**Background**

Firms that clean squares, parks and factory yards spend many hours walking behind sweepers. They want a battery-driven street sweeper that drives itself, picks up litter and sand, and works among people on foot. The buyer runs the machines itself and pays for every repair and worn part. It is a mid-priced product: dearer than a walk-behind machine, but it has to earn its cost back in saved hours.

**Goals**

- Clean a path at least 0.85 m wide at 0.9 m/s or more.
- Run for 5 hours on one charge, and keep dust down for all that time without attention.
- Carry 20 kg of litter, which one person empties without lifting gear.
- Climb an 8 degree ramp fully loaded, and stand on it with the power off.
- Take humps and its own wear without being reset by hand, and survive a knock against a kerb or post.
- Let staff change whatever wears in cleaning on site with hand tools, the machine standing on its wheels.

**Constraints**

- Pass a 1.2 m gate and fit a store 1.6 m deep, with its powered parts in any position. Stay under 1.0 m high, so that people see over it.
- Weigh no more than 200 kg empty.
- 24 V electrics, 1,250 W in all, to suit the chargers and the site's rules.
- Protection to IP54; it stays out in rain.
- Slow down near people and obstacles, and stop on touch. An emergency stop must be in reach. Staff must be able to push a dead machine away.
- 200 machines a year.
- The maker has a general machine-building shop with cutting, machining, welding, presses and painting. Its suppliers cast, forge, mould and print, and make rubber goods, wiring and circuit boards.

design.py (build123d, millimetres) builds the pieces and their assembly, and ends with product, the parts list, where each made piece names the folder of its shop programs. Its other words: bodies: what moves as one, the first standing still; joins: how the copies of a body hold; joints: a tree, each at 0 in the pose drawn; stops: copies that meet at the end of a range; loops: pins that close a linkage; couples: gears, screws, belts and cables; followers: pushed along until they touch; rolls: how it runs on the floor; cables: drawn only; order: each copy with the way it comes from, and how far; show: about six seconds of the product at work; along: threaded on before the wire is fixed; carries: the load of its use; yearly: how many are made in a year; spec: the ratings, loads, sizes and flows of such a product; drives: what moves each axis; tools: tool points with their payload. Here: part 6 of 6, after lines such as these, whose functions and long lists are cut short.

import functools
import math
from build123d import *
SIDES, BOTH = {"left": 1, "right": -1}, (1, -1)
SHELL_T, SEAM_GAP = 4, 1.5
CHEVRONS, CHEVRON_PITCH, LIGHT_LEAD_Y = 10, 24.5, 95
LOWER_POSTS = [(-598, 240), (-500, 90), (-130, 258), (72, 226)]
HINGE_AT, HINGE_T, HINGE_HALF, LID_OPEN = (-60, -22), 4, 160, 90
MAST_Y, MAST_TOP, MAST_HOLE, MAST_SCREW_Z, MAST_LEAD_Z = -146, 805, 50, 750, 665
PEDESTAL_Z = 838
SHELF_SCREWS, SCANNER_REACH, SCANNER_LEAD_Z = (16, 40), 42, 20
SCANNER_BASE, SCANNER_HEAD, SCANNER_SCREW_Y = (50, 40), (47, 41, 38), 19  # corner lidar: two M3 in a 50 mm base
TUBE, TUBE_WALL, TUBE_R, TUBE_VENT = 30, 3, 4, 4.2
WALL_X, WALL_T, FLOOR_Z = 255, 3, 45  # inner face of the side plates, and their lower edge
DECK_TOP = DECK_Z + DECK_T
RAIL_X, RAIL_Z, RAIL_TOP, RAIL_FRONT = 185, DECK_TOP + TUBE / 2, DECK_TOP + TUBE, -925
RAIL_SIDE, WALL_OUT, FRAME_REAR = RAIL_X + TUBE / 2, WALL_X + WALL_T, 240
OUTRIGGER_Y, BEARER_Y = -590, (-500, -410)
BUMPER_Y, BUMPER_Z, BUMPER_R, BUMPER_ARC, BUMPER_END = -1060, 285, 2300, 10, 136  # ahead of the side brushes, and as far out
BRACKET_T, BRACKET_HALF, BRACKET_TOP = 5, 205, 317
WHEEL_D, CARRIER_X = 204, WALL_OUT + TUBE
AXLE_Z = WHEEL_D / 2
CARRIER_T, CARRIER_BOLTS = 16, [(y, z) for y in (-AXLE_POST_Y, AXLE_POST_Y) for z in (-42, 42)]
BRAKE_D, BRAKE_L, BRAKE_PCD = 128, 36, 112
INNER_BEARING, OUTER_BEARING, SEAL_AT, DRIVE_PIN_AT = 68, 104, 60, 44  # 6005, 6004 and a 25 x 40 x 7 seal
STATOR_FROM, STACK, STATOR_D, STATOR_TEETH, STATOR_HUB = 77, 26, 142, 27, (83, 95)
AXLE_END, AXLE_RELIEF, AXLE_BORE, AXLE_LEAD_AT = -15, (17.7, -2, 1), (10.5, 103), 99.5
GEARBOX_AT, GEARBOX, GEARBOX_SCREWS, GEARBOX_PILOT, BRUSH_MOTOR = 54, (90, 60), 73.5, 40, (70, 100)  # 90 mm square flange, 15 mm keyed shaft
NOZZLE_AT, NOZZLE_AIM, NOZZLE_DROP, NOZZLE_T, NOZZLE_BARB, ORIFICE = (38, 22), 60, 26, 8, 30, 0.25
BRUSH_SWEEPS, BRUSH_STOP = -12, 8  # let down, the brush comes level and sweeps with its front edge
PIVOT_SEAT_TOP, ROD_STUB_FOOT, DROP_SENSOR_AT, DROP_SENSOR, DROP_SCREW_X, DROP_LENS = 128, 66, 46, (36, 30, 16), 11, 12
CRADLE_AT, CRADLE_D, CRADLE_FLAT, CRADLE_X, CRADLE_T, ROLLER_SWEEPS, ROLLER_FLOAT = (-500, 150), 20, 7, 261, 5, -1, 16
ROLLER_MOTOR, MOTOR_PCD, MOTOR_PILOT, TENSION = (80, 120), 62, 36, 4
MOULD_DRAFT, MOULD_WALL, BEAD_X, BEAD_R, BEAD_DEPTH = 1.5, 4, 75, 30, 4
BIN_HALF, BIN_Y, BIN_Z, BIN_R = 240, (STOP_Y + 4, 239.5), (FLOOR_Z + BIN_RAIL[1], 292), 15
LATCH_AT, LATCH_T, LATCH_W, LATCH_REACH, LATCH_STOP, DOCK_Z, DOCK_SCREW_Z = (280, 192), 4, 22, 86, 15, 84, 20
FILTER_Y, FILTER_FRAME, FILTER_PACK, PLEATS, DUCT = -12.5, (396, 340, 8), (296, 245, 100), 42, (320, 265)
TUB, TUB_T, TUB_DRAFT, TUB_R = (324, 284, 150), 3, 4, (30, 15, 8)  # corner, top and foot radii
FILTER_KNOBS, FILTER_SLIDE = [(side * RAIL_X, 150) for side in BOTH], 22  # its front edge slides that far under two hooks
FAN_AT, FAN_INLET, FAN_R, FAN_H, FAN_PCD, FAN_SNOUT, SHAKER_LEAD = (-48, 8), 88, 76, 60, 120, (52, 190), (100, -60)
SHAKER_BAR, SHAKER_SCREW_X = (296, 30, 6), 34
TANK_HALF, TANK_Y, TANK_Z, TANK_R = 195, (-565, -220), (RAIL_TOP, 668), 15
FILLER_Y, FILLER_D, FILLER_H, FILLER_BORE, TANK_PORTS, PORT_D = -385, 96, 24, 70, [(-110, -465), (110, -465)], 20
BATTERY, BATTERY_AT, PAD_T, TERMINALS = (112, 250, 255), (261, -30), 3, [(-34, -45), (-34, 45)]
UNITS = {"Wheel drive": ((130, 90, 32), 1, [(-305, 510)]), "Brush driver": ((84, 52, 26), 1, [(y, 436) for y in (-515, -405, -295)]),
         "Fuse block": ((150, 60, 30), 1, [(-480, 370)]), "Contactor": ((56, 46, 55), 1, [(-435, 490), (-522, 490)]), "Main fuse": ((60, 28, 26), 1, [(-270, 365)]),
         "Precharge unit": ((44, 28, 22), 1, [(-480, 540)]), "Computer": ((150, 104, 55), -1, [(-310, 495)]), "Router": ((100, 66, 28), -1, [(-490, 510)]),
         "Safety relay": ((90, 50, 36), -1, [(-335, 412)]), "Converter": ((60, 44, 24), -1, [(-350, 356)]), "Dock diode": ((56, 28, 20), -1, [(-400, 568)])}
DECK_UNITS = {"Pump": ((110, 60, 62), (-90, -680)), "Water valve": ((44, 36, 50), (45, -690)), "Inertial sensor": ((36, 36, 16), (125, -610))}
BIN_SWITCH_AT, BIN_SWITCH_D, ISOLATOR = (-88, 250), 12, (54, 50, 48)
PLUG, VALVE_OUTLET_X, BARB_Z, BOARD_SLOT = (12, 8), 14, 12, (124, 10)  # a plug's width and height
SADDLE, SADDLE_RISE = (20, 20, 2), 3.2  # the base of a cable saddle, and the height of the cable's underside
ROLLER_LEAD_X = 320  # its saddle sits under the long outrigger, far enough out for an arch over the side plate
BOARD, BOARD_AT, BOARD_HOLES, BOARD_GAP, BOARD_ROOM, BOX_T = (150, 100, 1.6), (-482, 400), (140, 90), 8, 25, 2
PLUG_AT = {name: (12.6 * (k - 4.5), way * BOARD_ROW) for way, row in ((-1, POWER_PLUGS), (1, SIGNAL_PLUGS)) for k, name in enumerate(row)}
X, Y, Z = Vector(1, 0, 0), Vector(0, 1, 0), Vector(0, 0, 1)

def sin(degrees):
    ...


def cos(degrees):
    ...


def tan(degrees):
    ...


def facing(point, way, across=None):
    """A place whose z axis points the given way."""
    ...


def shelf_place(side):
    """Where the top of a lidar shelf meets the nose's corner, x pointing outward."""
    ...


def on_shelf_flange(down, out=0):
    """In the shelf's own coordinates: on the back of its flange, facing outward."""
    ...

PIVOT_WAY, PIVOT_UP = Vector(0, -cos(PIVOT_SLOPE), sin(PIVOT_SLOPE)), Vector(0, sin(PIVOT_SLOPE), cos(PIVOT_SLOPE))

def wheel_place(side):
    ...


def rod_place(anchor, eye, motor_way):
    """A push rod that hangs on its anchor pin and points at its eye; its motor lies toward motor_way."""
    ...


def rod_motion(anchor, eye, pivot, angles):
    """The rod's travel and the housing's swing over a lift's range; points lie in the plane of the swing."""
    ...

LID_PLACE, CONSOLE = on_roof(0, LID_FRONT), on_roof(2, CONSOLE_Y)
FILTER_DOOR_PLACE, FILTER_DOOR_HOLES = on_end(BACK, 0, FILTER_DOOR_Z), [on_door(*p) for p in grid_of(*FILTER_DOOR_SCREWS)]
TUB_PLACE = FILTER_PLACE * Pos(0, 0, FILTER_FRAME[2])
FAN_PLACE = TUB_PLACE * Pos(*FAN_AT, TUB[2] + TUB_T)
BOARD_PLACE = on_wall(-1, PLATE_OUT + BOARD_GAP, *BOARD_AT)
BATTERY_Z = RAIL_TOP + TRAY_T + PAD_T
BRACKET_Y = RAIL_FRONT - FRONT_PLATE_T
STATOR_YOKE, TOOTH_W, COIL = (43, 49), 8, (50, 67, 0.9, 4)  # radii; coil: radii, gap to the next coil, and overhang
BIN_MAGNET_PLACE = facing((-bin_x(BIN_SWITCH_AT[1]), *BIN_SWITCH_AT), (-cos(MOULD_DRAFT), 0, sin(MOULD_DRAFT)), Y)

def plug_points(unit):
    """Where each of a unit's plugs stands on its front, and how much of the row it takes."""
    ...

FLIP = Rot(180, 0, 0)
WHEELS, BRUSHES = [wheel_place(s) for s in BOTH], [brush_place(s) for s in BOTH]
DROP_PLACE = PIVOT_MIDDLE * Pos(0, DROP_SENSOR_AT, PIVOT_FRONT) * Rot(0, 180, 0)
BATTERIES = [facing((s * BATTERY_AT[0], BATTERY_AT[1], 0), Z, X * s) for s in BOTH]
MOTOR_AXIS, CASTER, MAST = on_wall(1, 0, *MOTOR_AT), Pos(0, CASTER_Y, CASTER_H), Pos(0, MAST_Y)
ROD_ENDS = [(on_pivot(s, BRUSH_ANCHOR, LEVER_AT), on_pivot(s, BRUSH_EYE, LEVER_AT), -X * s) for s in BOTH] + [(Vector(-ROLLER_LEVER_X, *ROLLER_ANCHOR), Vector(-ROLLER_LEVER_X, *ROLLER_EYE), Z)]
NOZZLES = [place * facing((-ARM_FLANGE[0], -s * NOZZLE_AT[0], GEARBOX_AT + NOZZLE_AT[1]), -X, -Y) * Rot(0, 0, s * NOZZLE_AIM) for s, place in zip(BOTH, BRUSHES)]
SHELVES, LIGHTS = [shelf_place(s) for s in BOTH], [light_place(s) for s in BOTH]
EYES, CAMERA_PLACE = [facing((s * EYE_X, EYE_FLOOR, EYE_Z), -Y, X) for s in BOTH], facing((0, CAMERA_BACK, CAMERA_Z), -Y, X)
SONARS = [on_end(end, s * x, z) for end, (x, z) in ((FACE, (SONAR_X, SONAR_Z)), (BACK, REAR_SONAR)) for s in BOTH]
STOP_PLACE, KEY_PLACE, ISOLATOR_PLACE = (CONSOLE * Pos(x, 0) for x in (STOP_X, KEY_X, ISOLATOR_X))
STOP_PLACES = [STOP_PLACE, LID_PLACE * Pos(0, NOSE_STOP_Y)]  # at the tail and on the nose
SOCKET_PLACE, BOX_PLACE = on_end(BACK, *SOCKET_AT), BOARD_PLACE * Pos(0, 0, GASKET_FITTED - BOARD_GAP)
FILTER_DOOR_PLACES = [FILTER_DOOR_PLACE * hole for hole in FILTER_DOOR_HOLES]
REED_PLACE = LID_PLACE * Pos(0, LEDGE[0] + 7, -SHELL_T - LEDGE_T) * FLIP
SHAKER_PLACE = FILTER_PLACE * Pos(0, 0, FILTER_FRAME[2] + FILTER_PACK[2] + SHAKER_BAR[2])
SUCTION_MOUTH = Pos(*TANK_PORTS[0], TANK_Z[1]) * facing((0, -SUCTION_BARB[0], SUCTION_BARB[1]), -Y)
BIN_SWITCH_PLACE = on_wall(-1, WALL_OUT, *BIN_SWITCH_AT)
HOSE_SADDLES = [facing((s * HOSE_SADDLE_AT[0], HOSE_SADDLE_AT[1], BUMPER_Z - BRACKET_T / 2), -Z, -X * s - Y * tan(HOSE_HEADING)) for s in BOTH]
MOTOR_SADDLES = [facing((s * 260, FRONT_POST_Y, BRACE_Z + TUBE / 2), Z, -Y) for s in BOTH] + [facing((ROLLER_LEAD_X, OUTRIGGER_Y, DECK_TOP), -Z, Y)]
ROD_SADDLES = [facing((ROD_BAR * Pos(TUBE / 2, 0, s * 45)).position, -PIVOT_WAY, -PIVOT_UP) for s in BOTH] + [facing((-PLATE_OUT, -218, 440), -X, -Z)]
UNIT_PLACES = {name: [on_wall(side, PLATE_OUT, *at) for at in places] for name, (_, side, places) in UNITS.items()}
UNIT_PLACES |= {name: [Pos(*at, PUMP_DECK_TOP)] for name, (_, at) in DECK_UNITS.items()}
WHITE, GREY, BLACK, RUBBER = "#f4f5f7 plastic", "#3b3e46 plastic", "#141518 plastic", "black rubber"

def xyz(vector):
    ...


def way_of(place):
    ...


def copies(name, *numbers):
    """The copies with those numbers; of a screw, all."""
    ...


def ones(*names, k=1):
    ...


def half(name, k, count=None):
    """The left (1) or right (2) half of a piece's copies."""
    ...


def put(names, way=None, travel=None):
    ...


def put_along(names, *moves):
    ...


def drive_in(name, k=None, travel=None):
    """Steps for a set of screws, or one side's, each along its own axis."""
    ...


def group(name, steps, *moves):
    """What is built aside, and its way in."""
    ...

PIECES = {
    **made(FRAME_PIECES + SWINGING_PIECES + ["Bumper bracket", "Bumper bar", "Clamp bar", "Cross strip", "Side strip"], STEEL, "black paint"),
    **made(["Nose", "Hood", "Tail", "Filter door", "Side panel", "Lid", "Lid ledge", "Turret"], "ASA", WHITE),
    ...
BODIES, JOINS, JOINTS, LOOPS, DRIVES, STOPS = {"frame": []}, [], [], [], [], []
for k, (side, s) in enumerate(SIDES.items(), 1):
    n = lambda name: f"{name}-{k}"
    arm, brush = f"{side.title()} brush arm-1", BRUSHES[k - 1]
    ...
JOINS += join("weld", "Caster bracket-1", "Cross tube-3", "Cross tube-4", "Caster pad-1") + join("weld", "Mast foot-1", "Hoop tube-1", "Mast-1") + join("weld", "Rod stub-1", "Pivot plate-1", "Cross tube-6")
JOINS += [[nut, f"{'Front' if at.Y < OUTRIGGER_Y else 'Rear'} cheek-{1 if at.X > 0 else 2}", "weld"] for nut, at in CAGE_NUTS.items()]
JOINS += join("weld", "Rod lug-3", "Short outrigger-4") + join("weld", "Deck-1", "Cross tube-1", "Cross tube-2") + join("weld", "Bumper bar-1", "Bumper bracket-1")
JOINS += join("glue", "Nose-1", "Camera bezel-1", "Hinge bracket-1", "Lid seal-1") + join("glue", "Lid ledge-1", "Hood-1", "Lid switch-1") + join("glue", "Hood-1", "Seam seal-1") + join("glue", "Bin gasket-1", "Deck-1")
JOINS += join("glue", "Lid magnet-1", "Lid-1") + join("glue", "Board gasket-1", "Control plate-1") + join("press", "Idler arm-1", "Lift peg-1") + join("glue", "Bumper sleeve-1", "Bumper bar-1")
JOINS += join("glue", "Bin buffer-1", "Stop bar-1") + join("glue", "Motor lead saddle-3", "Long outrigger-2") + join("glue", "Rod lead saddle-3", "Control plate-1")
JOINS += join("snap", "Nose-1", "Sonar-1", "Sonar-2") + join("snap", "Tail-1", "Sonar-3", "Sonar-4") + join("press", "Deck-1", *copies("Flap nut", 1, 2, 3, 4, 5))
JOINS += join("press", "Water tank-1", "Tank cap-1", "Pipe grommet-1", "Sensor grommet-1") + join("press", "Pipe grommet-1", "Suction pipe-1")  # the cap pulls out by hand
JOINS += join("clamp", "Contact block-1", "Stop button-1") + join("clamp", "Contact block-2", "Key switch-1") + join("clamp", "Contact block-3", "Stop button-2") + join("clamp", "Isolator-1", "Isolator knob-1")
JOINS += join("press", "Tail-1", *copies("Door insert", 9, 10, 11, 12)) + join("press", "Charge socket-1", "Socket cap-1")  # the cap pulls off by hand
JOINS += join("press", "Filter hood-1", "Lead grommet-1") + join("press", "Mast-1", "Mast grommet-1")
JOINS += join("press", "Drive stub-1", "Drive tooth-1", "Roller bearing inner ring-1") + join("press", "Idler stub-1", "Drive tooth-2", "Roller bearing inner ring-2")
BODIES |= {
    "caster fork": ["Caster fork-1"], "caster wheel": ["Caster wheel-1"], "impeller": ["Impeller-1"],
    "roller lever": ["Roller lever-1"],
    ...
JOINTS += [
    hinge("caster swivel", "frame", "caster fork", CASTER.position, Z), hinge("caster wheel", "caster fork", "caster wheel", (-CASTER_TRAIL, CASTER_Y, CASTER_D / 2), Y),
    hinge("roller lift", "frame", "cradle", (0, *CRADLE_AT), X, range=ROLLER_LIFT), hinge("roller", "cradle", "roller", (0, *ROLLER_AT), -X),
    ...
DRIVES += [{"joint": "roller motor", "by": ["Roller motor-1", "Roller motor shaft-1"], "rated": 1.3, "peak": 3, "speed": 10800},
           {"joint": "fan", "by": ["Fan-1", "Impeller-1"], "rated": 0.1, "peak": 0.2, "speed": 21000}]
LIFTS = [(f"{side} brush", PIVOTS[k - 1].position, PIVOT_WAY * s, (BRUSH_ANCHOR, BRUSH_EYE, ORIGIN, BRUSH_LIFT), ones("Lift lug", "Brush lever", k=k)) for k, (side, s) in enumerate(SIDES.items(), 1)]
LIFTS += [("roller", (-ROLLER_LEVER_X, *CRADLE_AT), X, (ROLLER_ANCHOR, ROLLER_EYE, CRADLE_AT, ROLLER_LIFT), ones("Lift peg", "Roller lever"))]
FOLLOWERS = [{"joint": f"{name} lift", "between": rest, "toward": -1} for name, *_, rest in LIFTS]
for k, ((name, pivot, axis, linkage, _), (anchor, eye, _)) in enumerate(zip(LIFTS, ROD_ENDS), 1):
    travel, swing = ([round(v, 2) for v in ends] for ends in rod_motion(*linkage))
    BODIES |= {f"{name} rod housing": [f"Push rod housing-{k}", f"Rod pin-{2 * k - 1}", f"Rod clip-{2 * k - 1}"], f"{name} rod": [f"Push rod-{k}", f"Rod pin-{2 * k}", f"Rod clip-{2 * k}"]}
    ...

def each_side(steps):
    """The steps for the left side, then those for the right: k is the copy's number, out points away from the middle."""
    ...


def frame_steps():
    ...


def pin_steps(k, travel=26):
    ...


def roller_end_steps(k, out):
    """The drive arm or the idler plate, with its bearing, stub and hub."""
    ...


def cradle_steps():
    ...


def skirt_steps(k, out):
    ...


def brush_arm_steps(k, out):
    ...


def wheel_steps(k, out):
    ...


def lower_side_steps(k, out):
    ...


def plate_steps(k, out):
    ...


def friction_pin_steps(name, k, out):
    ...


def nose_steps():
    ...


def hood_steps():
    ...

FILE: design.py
def tail_steps():
    up, back = way_of(CONSOLE), way_of(SOCKET_PLACE)
    return [put(["Tail-1"]), put(["Stop button-1", "Stop button head-1"], up, 30), put(ones("Key switch", "Isolator knob", "Screen"), up, 30), put(copies("Panel nut", 1, 2, 3), -up, 25),
            put(copies("Contact block", 1, 2) + ["Isolator-1"], -up, 15), *drive_in("Screen screw"), put(["Charge socket-1"], back, 30), put(["Panel nut-4"], -back, 25),
            put(["Socket cap-1"], back, 15), *[put([f"Sonar-{k}"], way_of(SONARS[k - 1]), 20) for k in (3, 4)],
            *[put([f"Door insert-{k}"], way_of(place), 8) for k, place in enumerate(FILTER_DOOR_PLACES, 9)]]


def filter_steps():
    hood = [put(["Filter hood-1"]), put(["Fan-1", "Impeller-1"], Z, 10), put(["Lead grommet-1"], Z, 10), *drive_in("Fan screw")]
    steps = [put(["Filter-1"]), put(["Shaker bar-1"], Z, 10), *drive_in("Shaker bar screw"), put(["Shaker-1"], Z, 10), put(copies("Shaker lock washer", 1, 2), Z, 10),
             *drive_in("Shaker screw"), *group("filter hood", hood, Z * 150)]
    return [*group("filter", steps, Y * FILTER_SLIDE, Z * 3, Y * 450), put(copies("Filter knob", 1, 2), Z, 32), put(["Filter door-1"], way_of(FILTER_DOOR_PLACE), 20),
            *[put([f"Filter door knob-{k}"], way_of(place), 10) for k, place in enumerate(FILTER_DOOR_PLACES, 1)]]


def bin_steps():
    out = way_of(BIN_MAGNET_PLACE)
    return [put(["Bin-1"]), put(["Bin handle-1"], Y, 10), put(copies("Bin handle washer", 1, 2), -Y, 10), *drive_in("Bin handle screw"), put(["Bin bar-1"], X, 500),
            *each_side(lambda k, way: [put([f"Bin bar washer-{k}"], way, 10)]), *drive_in("Bin bar screw"),
            put(["Bin magnet-1"], out, 10), *drive_in("Bin magnet screw"), put_along(copies("Bin magnet nut", 1, 2), -out * 50, Z * 80)]


ORDER = [
    *frame_steps(), put(["Bin gasket-1"], -Z, 10), put(["Bin buffer-1"], Y, 10), put(["Mast grommet-1"], -X, 10),
    *each_side(lambda k, out: [put([f"Bin seal-{k}"], -out, 10), put(half("Lower side post", k, len(LOWER_POSTS)), out, 12), put(half("Post nut", k, len(LOWER_POSTS))[2:], -out, 10),
                               put_along(half("Post nut", k, len(LOWER_POSTS))[:2], -out * 10, -Z * 260)]),
    *group("bin switch", [put(["Bin switch-1"]), put(["Bin switch nut-1"], -X, 40)], -X * 15), put(["Bin switch nut-2"], X, 10),
    put(ones("Caster plate", "Caster fork", "Caster wheel"), -Z, 30), put(copies("Caster lock washer", 1, 2, 3, 4), -Z, 10), *drive_in("Caster bolt"),
    put(ones("Front flap", "Rear skirt"), -Y, 10), put(copies("Cross strip", 1, 2), -Y, 10), *drive_in("Flap screw"),
    *each_side(lambda k, out: [put([f"Cradle bush-{k}"], -out, 20), *drive_in("Cradle bush screw", k)]), *skirt_steps(1, X),
    *each_side(plate_steps), *drive_in("Unit screw", travel=200), put(ones("Board gasket") + ["Rod lead saddle-3"], -X, 10),
    put(copies("Board standoff", 1, 2, 3, 4), -X, 10), put(["Controller board-1"], -X, 40), put(copies("Cover standoff", 1, 2, 3, 4), -X, 10),
    *group("board cover", [put(["Board cover-1"]), put(copies("Lead seal", 1, 2), -X, 10)], -X * 40), *drive_in("Board cover screw"),
    *cradle_steps(), put(["Push rod housing-3", "Push rod-3"], Z, 30), *pin_steps(5), *pin_steps(6),
    put_along(["Drop sensor-1"], -PIVOT_WAY * 10, -PIVOT_UP * 150), *drive_in("Drop sensor screw"), *each_side(brush_arm_steps), *each_side(wheel_steps),
    put(copies("Battery mat", 1, 2), Z, 340), put(copies("Battery", 1, 2), Z, 340), put(copies("Clamp pad", 1, 2, 3, 4), Z, 20), put(copies("Clamp bar", 1, 2), Z, 20), *drive_in("Clamp screw"),
    put(["Pump deck-1"], Z, 20), *drive_in("Pump deck screw"), put(ones(*DECK_UNITS), Z, 20), *drive_in("Deck unit screw"),
    put(copies("Tank pad", 1, 2, 3, 4), Z, 30), *group("tank", [put(["Water tank-1"]), put(ones("Tank cap", "Suction pipe", "Pipe grommet", "Level sensor", "Sensor grommet"), Z, 350)], Z * 350),
    put(copies("Tank strap", 1, 2), Z, 130), *each_side(lambda k, out: [put(half("Strap washer", k, 2), out, 10)]), *drive_in("Strap screw"),
    put(copies("Dock contact", 1, 2), Y, 10), *drive_in("Dock screw"),
    *group("hood", hood_steps(), Z * 320), *drive_in("Hood screw"),
    *group("roof lidar", [put(["Pedestal-1"]), put(["Turret-1"], -Z, 100), put(ones("Roof lidar", "Roof lidar window", "Roof lidar cap"), Z, 10), *drive_in("Roof lidar screw")], Z * 80),
    put_along(["Mast screw-1"], -Y * 20, -Z * 10, -Y * 300), *group("nose", nose_steps(), Z * 30, -Y * 500), *drive_in("Nose screw"), *group("tail", tail_steps(), Y * 300), *drive_in("Tail screw"),
    *filter_steps(), *each_side(lower_side_steps),
    *each_side(lambda k, out: group(f"side panel {k}", [put([f"Side panel-{k}"]), put([f"Side pane-{k}"], out, 10), put([f"Panel magnet-{k}"], -out, 10)], out * 60) + drive_in("Panel screw", k)),
    put(["Main roller-1"], -X, 620), *skirt_steps(2, -X), *roller_end_steps(2, -X), *drive_in("Idler screw"),
    *each_side(lambda k, out: [put([["Left roller door-1", "Right roller door-1"][k - 1]], out, 15), *drive_in("Door screw", k)]),
    *group("bumper", [put(["Bumper bracket-1"]), put(["Bumper bar-1"], -Y, 20), put(["Bumper sleeve-1"], -Y, 30), put(copies("Hose saddle", 1, 2), -Z, 20),
                      *[put([f"Bumper cap-{k}"], (s * cos(BUMPER_ARC), sin(BUMPER_ARC), 0), 20) for k, s in enumerate(BOTH, 1)]], -Y * 80), *drive_in("Bumper screw"),
    *each_side(lambda k, out: [put([f"Side brush-{k}"], -way_of(BRUSHES[k - 1]), 20), put([f"Brush washer-{k}"], -way_of(BRUSHES[k - 1]), 10),
                               put([f"Brush lock washer-{k}"], -way_of(BRUSHES[k - 1]), 10), *drive_in("Brush screw", k)]),
    *group("bin", bin_steps(), Y * 460),
    put(copies("Bin latch", 1, 2), Y, 10), *each_side(lambda k, out: friction_pin_steps("Latch", k, Y))]


# ======== Cables and hoses; of their ties along the frame only the saddles before moving parts are drawn

BEND = 3.1  # bend radius, in diameters
RED, BLUE, ORANGE, YELLOW, GREEN, HOSE = (f"{colour} rubber" for colour in ("#b3261e", "#27559c", "#d9741a", "#d8bc22", "#2f7d46", "#e8e8e0"))
AXLE_WAY = [(WALL_X - 2, AXLE_Z), (WALL_X - 2, 155), (WALL_X + 12, 200), (WALL_X + 12, 235), (330, 280), (330, 310)]  # x, z: out of the axle, through the slot and up outside the battery
DOCK_WAY = [(LATCH_AT[0], FRAME_REAR, DOCK_Z), (LATCH_AT[0], 215, DOCK_Z), (WALL_OUT + 7, 175, DOCK_Z), (WALL_OUT + 7, 120, DOCK_Z), (WALL_OUT + 7, 120, DECK_TOP)]
SHAKER_HIGH = FILTER_PACK[2] + SHAKER_BAR[2] + 18
ONTO_BUMPER = [(-100, BRACKET_Y - 13, RAIL_TOP), (-100, BRACKET_Y - 13, BUMPER_Z + 11), (-100, BUMPER_Y + 12, BUMPER_Z + 11)]
RODS = [rod_place(*ends) * facing((-59, 0, 29), -X) for ends in ROD_ENDS]
# Slack loops from the last saddle to what lifts, on the left side, as points and headings: through the whole lift they bend on 4 diameters or more
HOSE_LOOP = [((158, -953, 267), (-8, 3, -5)), ((138, -934, 243), (-2, 7, -7)), ((159, -897, 214), (8, 5, -3))]  # 185 long
GEARMOTOR_LOOP = [((256, -781, 524), (-1, -10, 2)), ((252, -845, 486), (0, -2, -10)), ((258, -835, 432), (1, 4, -9))]  # 280 long
ROLLER_MOTOR_LOOP = [((310, -538, 316), (-5, 7, 5)), ((263, -513, 324), (-9, 1, -4))]  # 170 long
HOSE_WAY = [(210, -635, 350), (210, -900, 350), (225, -900, BUMPER_Z - BRACKET_T / 2 - SADDLE_RISE - 4)]  # forward outside the rail, and down beside the front plate


def plug(unit, name, k=1):
    x, y, _ = plug_points(unit)[name]
    return UNIT_PLACES[unit][k - 1] * Pos(x, y, (UNITS | DECK_UNITS)[unit][0][2] + PLUG[1])


def board_plug(name):
    return BOARD_PLACE * Pos(*PLUG_AT[name], BOARD[2] + 6)


def on_unit(unit, point, way):
    return UNIT_PLACES[unit][0] * facing(point, way)


def pump_barb(way):
    width, height, depth = DECK_UNITS["Pump"][0]
    return on_unit("Pump", (width / 2 - 16, way * (height / 2 + 12), depth / 2), Y * way)


def valve_barb(x, way):
    return on_unit("Water valve", (x, way * (DECK_UNITS["Water valve"][0][1] / 2 + 10), BARB_Z), Y * way)


def behind(place, depth):
    return place * Pos(0, 0, -depth) * FLIP


def into_axle(side):
    return [(side * x, 0, z) for x, z in AXLE_WAY[::-1]] + [wheel_place(side) * Pos(0, 0, AXLE_LEAD_AT - 18)]


def onto_brake(side):
    x, y = side * (CARRIER_X + CARRIER_T + 26), -20
    return [(x, y, DECK_TOP), (x, y, AXLE_Z + math.sqrt(BRAKE_D**2 / 4 - y**2))]


def onto_dock(side):
    return [(side * x, y, z) for x, y, z in DOCK_WAY[::-1]]


def into_scanner(side):
    hole = shelf_place(side) * on_shelf_flange(-SCANNER_LEAD_Z, -SHELL_T / 2)
    return [hole * Pos(0, 0, -10), hole, shelf_place(side) * Pos(SCANNER_REACH - SCANNER_BASE[0] / 2 - 9, 0, SCANNER_LEAD_Z)]


def terminal(k, n):
    """Of the left (1) or the right (2) battery: plus (0) or minus (1)."""
    return BATTERIES[k - 1] * Pos(*TERMINALS[n], BATTERY_Z + BATTERY[2] + 16)


def isolator_stud(name):
    return behind(ISOLATOR_PLACE * Pos((["control", "in", "drive"].index(name) - 1) * ISOLATOR[0] / 3, 0), ISOLATOR[2])


def motor_top(k):
    return BRUSHES[k] * Pos(0, 0, GEARBOX_AT + GEARBOX[1] + BRUSH_MOTOR[1])


def nozzle_barb(k):
    return NOZZLES[k] * Pos(0, -NOZZLE_DROP, NOZZLE_BARB)


def through_saddle(place, d, before=10, after=14):
    return [place * Pos(x, 0, SADDLE_RISE + d / 2) for x in (-before, after)]


def to_side(side, point):
    return Vector(side * point[0], *point[1:])


def cable(d, finish, *way, bow=None, loop=(), side=1):
    """Straight runs through points or places, with rounded corners; with a bow it goes on, by the loop on that side, to a place on a moving body."""
    points = [p.position if isinstance(p, Location) else Vector(p) for p in way]
    runs = [(b - a).normalized() for a, b in zip(points, points[1:])]
    through = [(points[0], runs[0])]
    for corner, before, after in zip(points[1:], runs, runs[1:]):
        reach = BEND * d * tan(before.get_angle(after) / 2)
        through += [(corner - before * reach, before), (corner + after * reach, after)] if reach > 0.2 else []
    through = [["frame", xyz(point), xyz(run)] for point, run in through + [(points[-1], runs[-1])]]
    through += [[bow[0], xyz(to_side(side, point)), xyz(to_side(side, heading).normalized())] for point, heading in loop]
    return {"d": d, "finish": finish, "through": through + ([[bow[0], xyz(bow[1].position), xyz(-way_of(bow[1]))]] if bow else [])}


# Supply rails, all from two 12 V 120 Ah batteries in series, through the 80 A main fuse and the isolator on the console, in 16 mm2:
#   drive rail, 24 V 80 A, behind two contactors in series: wheel drive (60 A bolt-in fuse), roller driver (30 A), two side brush drivers (20 A each), controller board (10 A)
#   control rail, 24 V 30 A: converter (5 A), safety relay with both corner lidars (2 A), charging (30 A); diodes keep the socket and the dock contacts dead
#   12 V 8 A from the converter: computer with camera and screen, router with the roof lidar
#   5 V 0.5 A on the controller board: sonars, inertial and drop sensors, level switch, lid switch, the push rods' potentiometers
# The wheel drive feeds each hub motor (30 A peak; Hall and encoder leads in the same sheath) and each brake.
# Drivers 1, 2 and 3 feed the roller motor (30 A peak) and the left and right gearmotors.
# The board sets the three push rods by their potentiometers; it feeds the eyes, fan, shaker, pump, valve and lights, each through a fuse of its own.
# The key switches the converter and the safety relay off, so a parked machine draws nothing.
# The two stop buttons in series, bin switch, bumper edge and the lidars' fields go to the safety relay on two channels. It takes the wheel drive's torque off and opens both contactors:
# all drives lose their supply and the brakes close. It resets only if both mirror contacts have closed, and shuts contactor 2 once the precharge unit has filled the drives.
# Anything within 0.6 m in the lidars' fields slows the machine to 0.1 m/s, from which it stops inside the edge's chamber; with the edge pressed it may only creep backward.
# Red leads are single and return through the bar in the fuse block, as do the battery's and the dock's black ones; every other cable holds its own return.
CABLES = [
    # Batteries and drive rail
    cable(8, RED, terminal(1, 1), (227, 15, 640), (-227, 15, 640), terminal(2, 0)),
    cable(8, RED, terminal(1, 0), (227, -75, 640), (227, -175, 640), (227, -175, 361), (280, -175, 361), (280, -257, 361), plug("Main fuse", "in")),
    cable(8, RED, plug("Main fuse", "out"), (290, -283, 361), (290, -165, 361), (290, -165, 615), (290, -5, 615), (130, -5, 615), isolator_stud("in")),
    cable(8, RED, isolator_stud("drive"), (150, 5, 640), (315, 5, 640), (315, -419, 640), (315, -419, 477), plug("Contactor", "in")),
    cable(8, RED, plug("Contactor", "out"), (296, -451, 477), (296, -506, 477), plug("Contactor", "in", 2)),
    cable(8, RED, plug("Contactor", "out", 2), (296, -538, 477), (296, -516, 390), plug("Fuse block", "contactor")),
    cable(3, RED, plug("Contactor", "tap in", 2), (280, -510, 503), (280, -471, 536), plug("Precharge unit", "in")),
    cable(3, RED, plug("Precharge unit", "out"), (280, -489, 536), (280, -534, 503), plug("Contactor", "tap out", 2)),
    cable(8, RUBBER, terminal(2, 1), (-227, -75, 640), (-227, -175, 640), (-227, -175, 585), (215, -175, 585), (215, -175, 350), (275, -175, 350), (275, -420, 350),
          plug("Fuse block", "battery")),
    cable(10, RUBBER, plug("Fuse block", "wheel drive"), (279, -444, 390), (279, -354, 475), plug("Wheel drive", "supply")),
    cable(7, RUBBER, plug("Fuse block", "driver 1"), (275, -540, 390), (275, -585, 390), (275, -585, 345), (275, -524, 345), (275, -524, 420),
          plug("Brush driver", "supply")),
    cable(7, RUBBER, plug("Fuse block", "driver 2"), (270, -492, 390), (270, -492, 465), (270, -414, 465), (270, -414, 420), plug("Brush driver", "supply", 2)),
    cable(7, RUBBER, plug("Fuse block", "driver 3"), (270, -420, 390), (270, -350, 390), (270, -350, 465), (270, -304, 465), (270, -304, 420),
          plug("Brush driver", "supply", 3)),
    cable(6, RUBBER, plug("Fuse block", "board"), (285, -492, 350), (285, -535, 350), (285, -535, 405), (215, -535, 405), (215, -580, 405), (-275, -580, 405),
          (-275, -580, 358), (-275, -425, 358), board_plug("24 V")),
    # Control rail and charging
    cable(8, RED, isolator_stud("control"), (110, 5, 640), (110, -175, 640), (290, -175, 640), (290, -175, 390), (290, -468, 390), plug("Fuse block", "isolator")),
    cable(5, RUBBER, plug("Fuse block", "converter"), (265, -540, 350), (265, -540, 385), (265, -575, 385), (-260, -575, 385), (-260, -332, 385), (-260, -332, 344),
          plug("Converter", "in")),
    cable(4, RUBBER, plug("Fuse block", "safety relay"), (265, -516, 350), (265, -575, 350), (-265, -575, 350), (-265, -319, 350), (-265, -319, 397),
          plug("Safety relay", "supply")),
    cable(5, RUBBER, plug("Converter", "computer"), (-286, -356, 344), (-286, -310, 453), plug("Computer", "supply")),
    cable(4, RUBBER, plug("Converter", "router"), (-330, -368, 344), (-330, -368, 487), (-330, -520, 487), plug("Router", "supply")),
    cable(8, RUBBER, plug("Fuse block", "dock"), (295, -468, 350), (295, -580, 350), (295, -580, 564), (-275, -580, 564), (-275, -416, 564), plug("Dock diode", "out")),
    cable(8, RUBBER, plug("Dock diode", "socket"), (-280, -400, 564), (-280, -400, 645), (-220, -400, 645), (-220, 105, 645), (-220, 105, 455), behind(SOCKET_PLACE, 22)),
    cable(6, RED, plug("Dock diode", "dock"), (-255, -384, 564), (-255, -175, 564), (-255, -175, 360), (-200, -175, 360), (-200, 120, 360), (-265, 120, 360), *onto_dock(-1)),
    cable(6, RUBBER, plug("Fuse block", "dock return"), (340, -444, 350), (340, -80, 350), (340, -80, 285), (340, 40, 285), (340, 40, 325), (340, 80, 325), (265, 80, 325),
          (265, 120, 325), *onto_dock(1)),
    # Motors and brakes
    cable(7, ORANGE, plug("Wheel drive", "left motor"), (330, -256, 475), (330, -256, 390), (330, 0, 390), *into_axle(1)),
    cable(4, ORANGE, plug("Wheel drive", "left brake"), (300, -270, 475), (300, -270, 380), (330, -270, 380), (330, -20, 380), *onto_brake(1)),
    cable(7, ORANGE, plug("Wheel drive", "right motor"), (330, -284, 475), (330, -225, 475), (215, -225, 475), (215, -225, 355), (215, -180, 355), (-330, -180, 355),
          (-330, 0, 355), *into_axle(-1)),
    cable(4, ORANGE, plug("Wheel drive", "right brake"), (280, -298, 475), (280, -298, 415), (250, -298, 415), (250, -165, 415), (-220, -165, 415), (-220, -195, 415),
          (-220, -195, 345), (-330, -195, 345), (-330, -20, 345), *onto_brake(-1)),
    cable(7, ORANGE, plug("Brush driver", "motor"), (ROLLER_LEAD_X, -542, 420), (ROLLER_LEAD_X, OUTRIGGER_Y - 40, 420), *through_saddle(MOTOR_SADDLES[2], 7, 40, 4),
          bow=("cradle", MOTOR_AXIS * facing((0, ROLLER_MOTOR[0] / 2 - 1.5, 235), Y)), loop=ROLLER_MOTOR_LOOP),
    cable(7, ORANGE, plug("Brush driver", "motor", 2), (325, -432, 420), (325, -432, 500), (325, -665, 500), (260, -665, 500), *through_saddle(MOTOR_SADDLES[0], 7),
          bow=("left arm", motor_top(0)), loop=GEARMOTOR_LOOP),

    cable(7, ORANGE, plug("Brush driver", "motor", 3), (285, -322, 420), (285, -322, 500), (285, -575, 500), (-260, -575, 500), *through_saddle(MOTOR_SADDLES[1], 7),
          bow=("right arm", motor_top(1)), loop=GEARMOTOR_LOOP, side=-1),
    cable(4, ORANGE, board_plug("left rod"), (-260, -438, 358), (-260, -438, 330), (-230, -438, 330), (-230, -570, 330), (-230, -570, 445), (-230, -720, 445),
          (45, -720, 445), *through_saddle(ROD_SADDLES[0], 4), bow=("left brush rod housing", RODS[0])),
    cable(4, ORANGE, board_plug("right rod"), (-265, -450, 358), (-265, -450, 415), (-295, -450, 415), (-295, -450, 445), (-295, -725, 445), (-45, -725, 445),
          *through_saddle(ROD_SADDLES[1], 4), bow=("right brush rod housing", RODS[1])),
    cable(4, ORANGE, board_plug("roller rod"), (-265, -463, 358), (-265, -463, 430), (-335, -463, 430), (-335, -218, 430), (-335, -218, 465), (-212, -218, 465),
          *through_saddle(ROD_SADDLES[2], 4), bow=("roller rod housing", RODS[2])),
    cable(5, RUBBER, board_plug("fan"), (-260, -476, 358), (-260, -476, 325), (-225, -476, 325), (-225, -225, 325), (-225, -225, 567), (-225, -180, 567), (-105, -180, 567),
          (-105, -4, 567), FAN_PLACE * facing((-28, 0, FAN_H + 14), -X)),
    cable(4, RUBBER, board_plug("shaker"), (-260, -514, 358), (-260, -514, 325), (-220, -514, 325), (-220, -225, 325), (-220, -225, 420), (-220, -165, 420),
          (100, -165, 420), (100, -165, 515), (100, -72, 515),
          *[TUB_PLACE * Pos(*SHAKER_LEAD, z) for z in (TUB[2] + 10, SHAKER_HIGH)], SHAKER_PLACE * Pos(60, 0, 18), SHAKER_PLACE * Pos(28, 0, 18)),
    cable(5, RUBBER, board_plug("pump"), (-266, -488, 358), (-266, -680, 368), on_unit("Pump", (-55, 0, 31), -X)),
    cable(4, RUBBER, board_plug("valve"), (-260, -501, 358), (-260, -501, 330), (-295, -501, 330), (-295, -501, 420), (-295, -575, 420), (45, -575, 420), (45, -690, 420),
          on_unit("Water valve", (0, 0, 50), Z)),
    # Safety circuit
    cable(5, YELLOW, plug("Safety relay", "stop"), (-270, -314, 427), (-270, -175, 427), (-270, -175, 570), (-150, -175, 570), (-150, -20, 570), behind(STOP_PLACE, 47)),
    cable(4, YELLOW, behind(STOP_PLACE * Pos(8, 0), 47), STOP_PLACE * Pos(8, 0, -61), (-142, -580, 684), (-142, -580, 610), STOP_PLACES[1] * Pos(0, 0, -75),
          behind(STOP_PLACES[1], 47)),
    cable(4, YELLOW, plug("Safety relay", "key"), (-265, -300, 427), (-265, -230, 427), (-220, -230, 427), (-220, -230, 575), (-220, -175, 575), (-90, -175, 575),
          (-90, -15, 575), behind(KEY_PLACE * Pos(7, 0), 47)),
    cable(3, YELLOW, plug("Converter", "key"), (-250, -344, 344), (-250, -344, 385), (-250, -170, 385), (-100, -170, 385), (-100, -170, 560), (-100, -20, 560),
          behind(KEY_PLACE * Pos(-7, 0), 47)),
    cable(3, YELLOW, plug("Safety relay", "bumper"), (-265, -335, 397), (-265, -335, 365), (-325, -335, 365), (-325, -875, 365), (-100, -875, 365), (-100, -944, 365),
          *ONTO_BUMPER),
    cable(4, YELLOW, plug("Safety relay", "bin"), (-310, -303, 397), (-310, -303, 325), (-310, -88, 325),
          *[BIN_SWITCH_PLACE * Pos(0, y, z) for y, z in ((40, 52), (0, 52), (0, 36))]),
    cable(4, YELLOW, plug("Safety relay", "left lidar"), (-285, -351, 397), (-285, -351, 425), (-285, -585, 425), (300, -585, 425), (300, -850, 425), (300, -850, 370),
          *into_scanner(1)),
    cable(4, YELLOW, plug("Safety relay", "right lidar"), (-310, -367, 397), (-310, -367, 445), (-310, -855, 445), (-310, -855, 370), *into_scanner(-1)),
    cable(4, YELLOW, plug("Safety relay", "contactor 1"), (-280, -356, 427), (-280, -580, 425), (285, -580, 425), (285, -435, 425), (285, -435, 477),
          plug("Contactor", "coil")),
    cable(4, YELLOW, plug("Safety relay", "contactor 2"), (-265, -370, 427), (-265, -445, 427), (-265, -445, 465), (-235, -445, 465), (-235, -575, 465), (-235, -575, 430),
          (285, -575, 430), (285, -522, 430), (285, -522, 477), plug("Contactor", "coil", 2)),
    cable(4, YELLOW, plug("Safety relay", "wheel drive"), (-280, -342, 427), (-280, -342, 510), (-280, -575, 510), (275, -575, 510), (275, -340, 510), (275, -340, 475),
          plug("Wheel drive", "torque off")),
    cable(4, YELLOW, plug("Safety relay", "computer"), (-292, -328, 427), (-292, -290, 453), plug("Computer", "safety relay")),
    # CAN and network
    cable(4, GREEN, plug("Computer", "drives"), (-285, -270, 453), (-285, -270, 410), (-215, -270, 410), (-215, -165, 410), (250, -165, 410), (250, -312, 410),
          (280, -312, 410), (280, -312, 475), plug("Wheel drive", "CAN in")),
    cable(4, GREEN, plug("Wheel drive", "CAN out"), (261, -326, 475), (261, -268, 420), plug("Brush driver", "CAN in", 3)),
    cable(4, GREEN, plug("Brush driver", "CAN out", 3), (285, -286, 420), (285, -378, 420), plug("Brush driver", "CAN in", 2)),
    cable(4, GREEN, plug("Brush driver", "CAN out", 2), (255, -396, 420), (255, -396, 450), (255, -488, 450), (255, -488, 420), plug("Brush driver", "CAN in")),
    cable(4, GREEN, plug("Computer", "board"), (-290, -330, 453), (-290, -330, 485), (-290, -425, 485), (-260, -425, 485), (-260, -425, 442), board_plug("CAN")),
    cable(4, GREEN, board_plug("inertial sensor"), (-260, -438, 442), (-260, -438, 395), (-260, -575, 395), (132, -575, 395), (132, -618, 395),
          plug("Inertial sensor", "board")),
    cable(4, GREEN, plug("Inertial sensor", "drop sensor"), (118, -618, 375), (118, -770, 375), (0, -770, 375),
          *[DROP_PLACE * Pos(0, y, z) for y, z in ((70, 48), (0, 48), (0, DROP_SENSOR[2] + PLUG[1]))]),
    cable(5, BLUE, plug("Computer", "router"), (-286, -350, 453), (-286, -490, 487), plug("Router", "computer")),
    # Sensors, screen and lights
    cable(6, BLUE, plug("Router", "roof lidar"), (-265, -460, 487), (-265, -460, 675), (-150, -460, 675), (-150, -145, 675),
          *[MAST * Pos(x, 0, z) for x, z in ((-TUBE, MAST_LEAD_Z), (0, MAST_LEAD_Z - 3), (0, PEDESTAL_Z))]),
    cable(4, BLUE, plug("Computer", "camera"), (-295, -370, 453), (-295, -870, 453), (-295, -870, 367), (0, -870, 367), behind(CAMERA_PLACE, 0)),
    cable(5, BLUE, plug("Computer", "screen"), (-325, -250, 453), (-325, -50, 453), (-325, -50, 610), (0, -50, 610), (0, -5, 610), behind(CONSOLE, 0)),
    cable(4, RUBBER, board_plug("left eye"), (-270, -450, 442), (-270, -450, 500), (-270, -720, 500), (135, -720, 500), (135, -720, 455), behind(EYES[0], 40)),
    cable(4, RUBBER, board_plug("right eye"), (-265, -463, 442), (-265, -463, 495), (-265, -680, 495), (-265, -680, 455), (-265, -720, 455), (-135, -720, 455),
          behind(EYES[1], 40)),
    cable(4, RUBBER, board_plug("left light"), (-260, -526, 358), (-260, -526, 330), (-290, -526, 330), (-290, -526, 400), (-290, -755, 400), (225, -755, 400),
          (225, -755, 450), behind(LIGHTS[0] * Pos(0, LIGHT_LEAD_Y), 0)),
    cable(4, RUBBER, board_plug("right light"), (-260, -539, 358), (-260, -750, 358), (-260, -750, 420), (-260, -835, 420), (-260, -835, 465),
          behind(LIGHTS[1] * Pos(0, LIGHT_LEAD_Y), 0)),
    cable(3, RUBBER, board_plug("sonar 1"), (-255, -476, 442), (-255, -476, 390), (-255, -580, 390), (165, -580, 390), (165, -795, 390), (205, -795, 390),
          behind(SONARS[0], 16)),
    cable(3, RUBBER, board_plug("sonar 2"), (-260, -488, 442), (-260, -490, 405), (-290, -490, 405), (-290, -885, 405), (-235, -885, 405), behind(SONARS[1], 16)),
    cable(3, RUBBER, board_plug("sonar 3"), (-265, -501, 442), (-265, -501, 375), (-290, -501, 375), (-290, -395, 375), (-245, -395, 375), (-245, -175, 375),
          (195, -175, 375), (195, 110, 375), (220, 110, 375), behind(SONARS[2], 16)),
    cable(3, RUBBER, board_plug("sonar 4"), (-270, -514, 442), (-270, -180, 442), (-290, -180, 442), (-290, -180, 370), (-200, -180, 370), (-200, 105, 370),
          (-220, 105, 370), behind(SONARS[3], 16)),
    cable(3, RUBBER, board_plug("level"), (-255, -526, 442), (-255, -526, 495), (-255, -465, 495), (-255, -465, 700), (110, -465, 700), Pos(*TANK_PORTS[1], TANK_Z[1] + 14)),
    cable(3, RUBBER, board_plug("lid"), (-275, -539, 442), (-275, -275, 442), (-275, -275, 690), (-30, -275, 690),
          *[REED_PLACE * Pos(x, 0, z) for x, z in ((-30, 20), (-30, 3), (-14, 3))]),
    # Water: tank, pump, valve, nozzles
    cable(11, HOSE, SUCTION_MOUTH, (-110, -595, 677), (20, -595, 677), (20, -595, 368), (-51, -595, 368), pump_barb(1)),
    cable(9, HOSE, pump_barb(-1), (-51, -752, 368), (45, -752, 349), valve_barb(0, -1)),
    cable(8, HOSE, valve_barb(VALVE_OUTLET_X, 1), (59, -635, 349), *HOSE_WAY, *through_saddle(HOSE_SADDLES[0], 8, 32, 4),
          bow=("left arm", nozzle_barb(0)), loop=HOSE_LOOP),
    cable(8, HOSE, valve_barb(-VALVE_OUTLET_X, 1), (31, -635, 349), *[to_side(-1, p) for p in HOSE_WAY], *through_saddle(HOSE_SADDLES[1], 8, 32, 4),
          bow=("right arm", nozzle_barb(1)), loop=HOSE_LOOP, side=-1),
    # In each hub motor, from the cable's end through the axle's cross hole: phase leads to the windings, sensor leads to the encoder board
    *[cable(d, finish, *[place * Pos(x, y, z) for y, z in ((0, AXLE_LEAD_AT - 18), (0, AXLE_LEAD_AT), (-18, AXLE_LEAD_AT), end)])
      for place in WHEELS for d, finish, x, end in ((3, ORANGE, 1.2, (-STATOR_YOKE[0], STATOR_HUB[1])), (1.5, GREEN, -1.4, (-27, OUTER_BEARING - 3.2)))]]

FLOWS = [{"of": "water", "bar": 0, "bore": 4, "in": [0, FILLER_Y, TANK_Z[1]], "out": xyz(behind(SUCTION_MOUTH, 2).position)},
         *[{"of": "water", "bar": 3, "bore": ORIFICE, "in": xyz((place * Pos(0, -NOZZLE_DROP, NOZZLE_BARB - 2)).position), "out": xyz((place * Pos(0, -NOZZLE_DROP - 21.5, NOZZLE_T / 2)).position)}
           for place in NOZZLES]]
BRUSH_DOWN, ROLLER_DOWN = (round(rod_motion(*linkage[:3], [angle])[0][0], 1) for (*_, linkage, _), angle in zip(LIFTS[1:], (BRUSH_SWEEPS, ROLLER_SWEEPS)))
BRUSH_UP, ROLLER_UP = (round(rod_motion(*linkage[:3], [linkage[3][1] - 1])[0][0], 1) for *_, linkage, _ in LIFTS[1:])

product = {
    "name": "Driverless street sweeper",
    "yearly": 200,
    "pieces": PIECES,
    "bodies": BODIES,
    "joins": JOINS,
    "joints": JOINTS,
    "loops": LOOPS,
    "couples": [{"follows": "roller", "drive": "roller motor", "between": ["Roller pulley-1", "Motor pulley-1"], "belt": "Belt-1"}],
    "followers": FOLLOWERS,
    "stops": [*STOPS, {"joint": "lid", "at": 0, "between": ["Lid-1", "Lid ledge-1"]}, {"joint": "lid", "at": LID_OPEN, "between": ["Lid hinge-1", "Nose-1"]},
              {"joint": "bin", "at": 0, "between": ["Bin-1", "Bin buffer-1"]}],
    "drives": DRIVES,  # the wheels' brakes hold it at rest; the motors stop it
    "tools": [{"on": "Bin-1", "at": [0, sum(BIN_Y) / 2, BIN_Z[0] + MOULD_WALL], "payload_kg": 20}, {"on": "Water tank-1", "at": [0, sum(TANK_Y) / 2, sum(TANK_Z) / 2], "payload_kg": 42}],
    "rolls": {"along": [0, -1, 0], "wheels": [["left wheel", "Tyre-1"], ["right wheel", "Tyre-2"]]},
    "carries": [{"on": ["Water tank-1"], "newtons": 420}, {"on": ["Bin-1"], "newtons": 200}],
    "cables": CABLES,
    "order": ORDER,
    "show": [{"move": {"left brush rod": BRUSH_DOWN, "right brush rod": BRUSH_DOWN, "roller rod": ROLLER_DOWN, "left brush": 720, "right brush": 720, "roller motor": 8100, "fan": 10800}, "seconds": 2.5},
             {"light": True, "seconds": 0.5},
             {"move": {"roll": 60, "caster swivel": -90, "left brush": 1035, "right brush": 1035, "roller motor": 10800, "fan": 14400}, "seconds": 0.5, "steady": True},
             {"move": {"roll": 1200, "caster wheel": 860, "left brush": 2610, "right brush": 2610, "roller motor": 24300, "fan": 32400}, "seconds": 2.5, "steady": True},
             {"move": {"left brush rod": BRUSH_UP, "right brush rod": BRUSH_UP, "roller rod": ROLLER_UP}, "seconds": 2.5}],
    "spec": {"size": [1090, 1400, 950], "grams": 165000, "volts": 24, "watts": 1250, "ip": 54, "run_hours": 5, "flows": FLOWS},
}
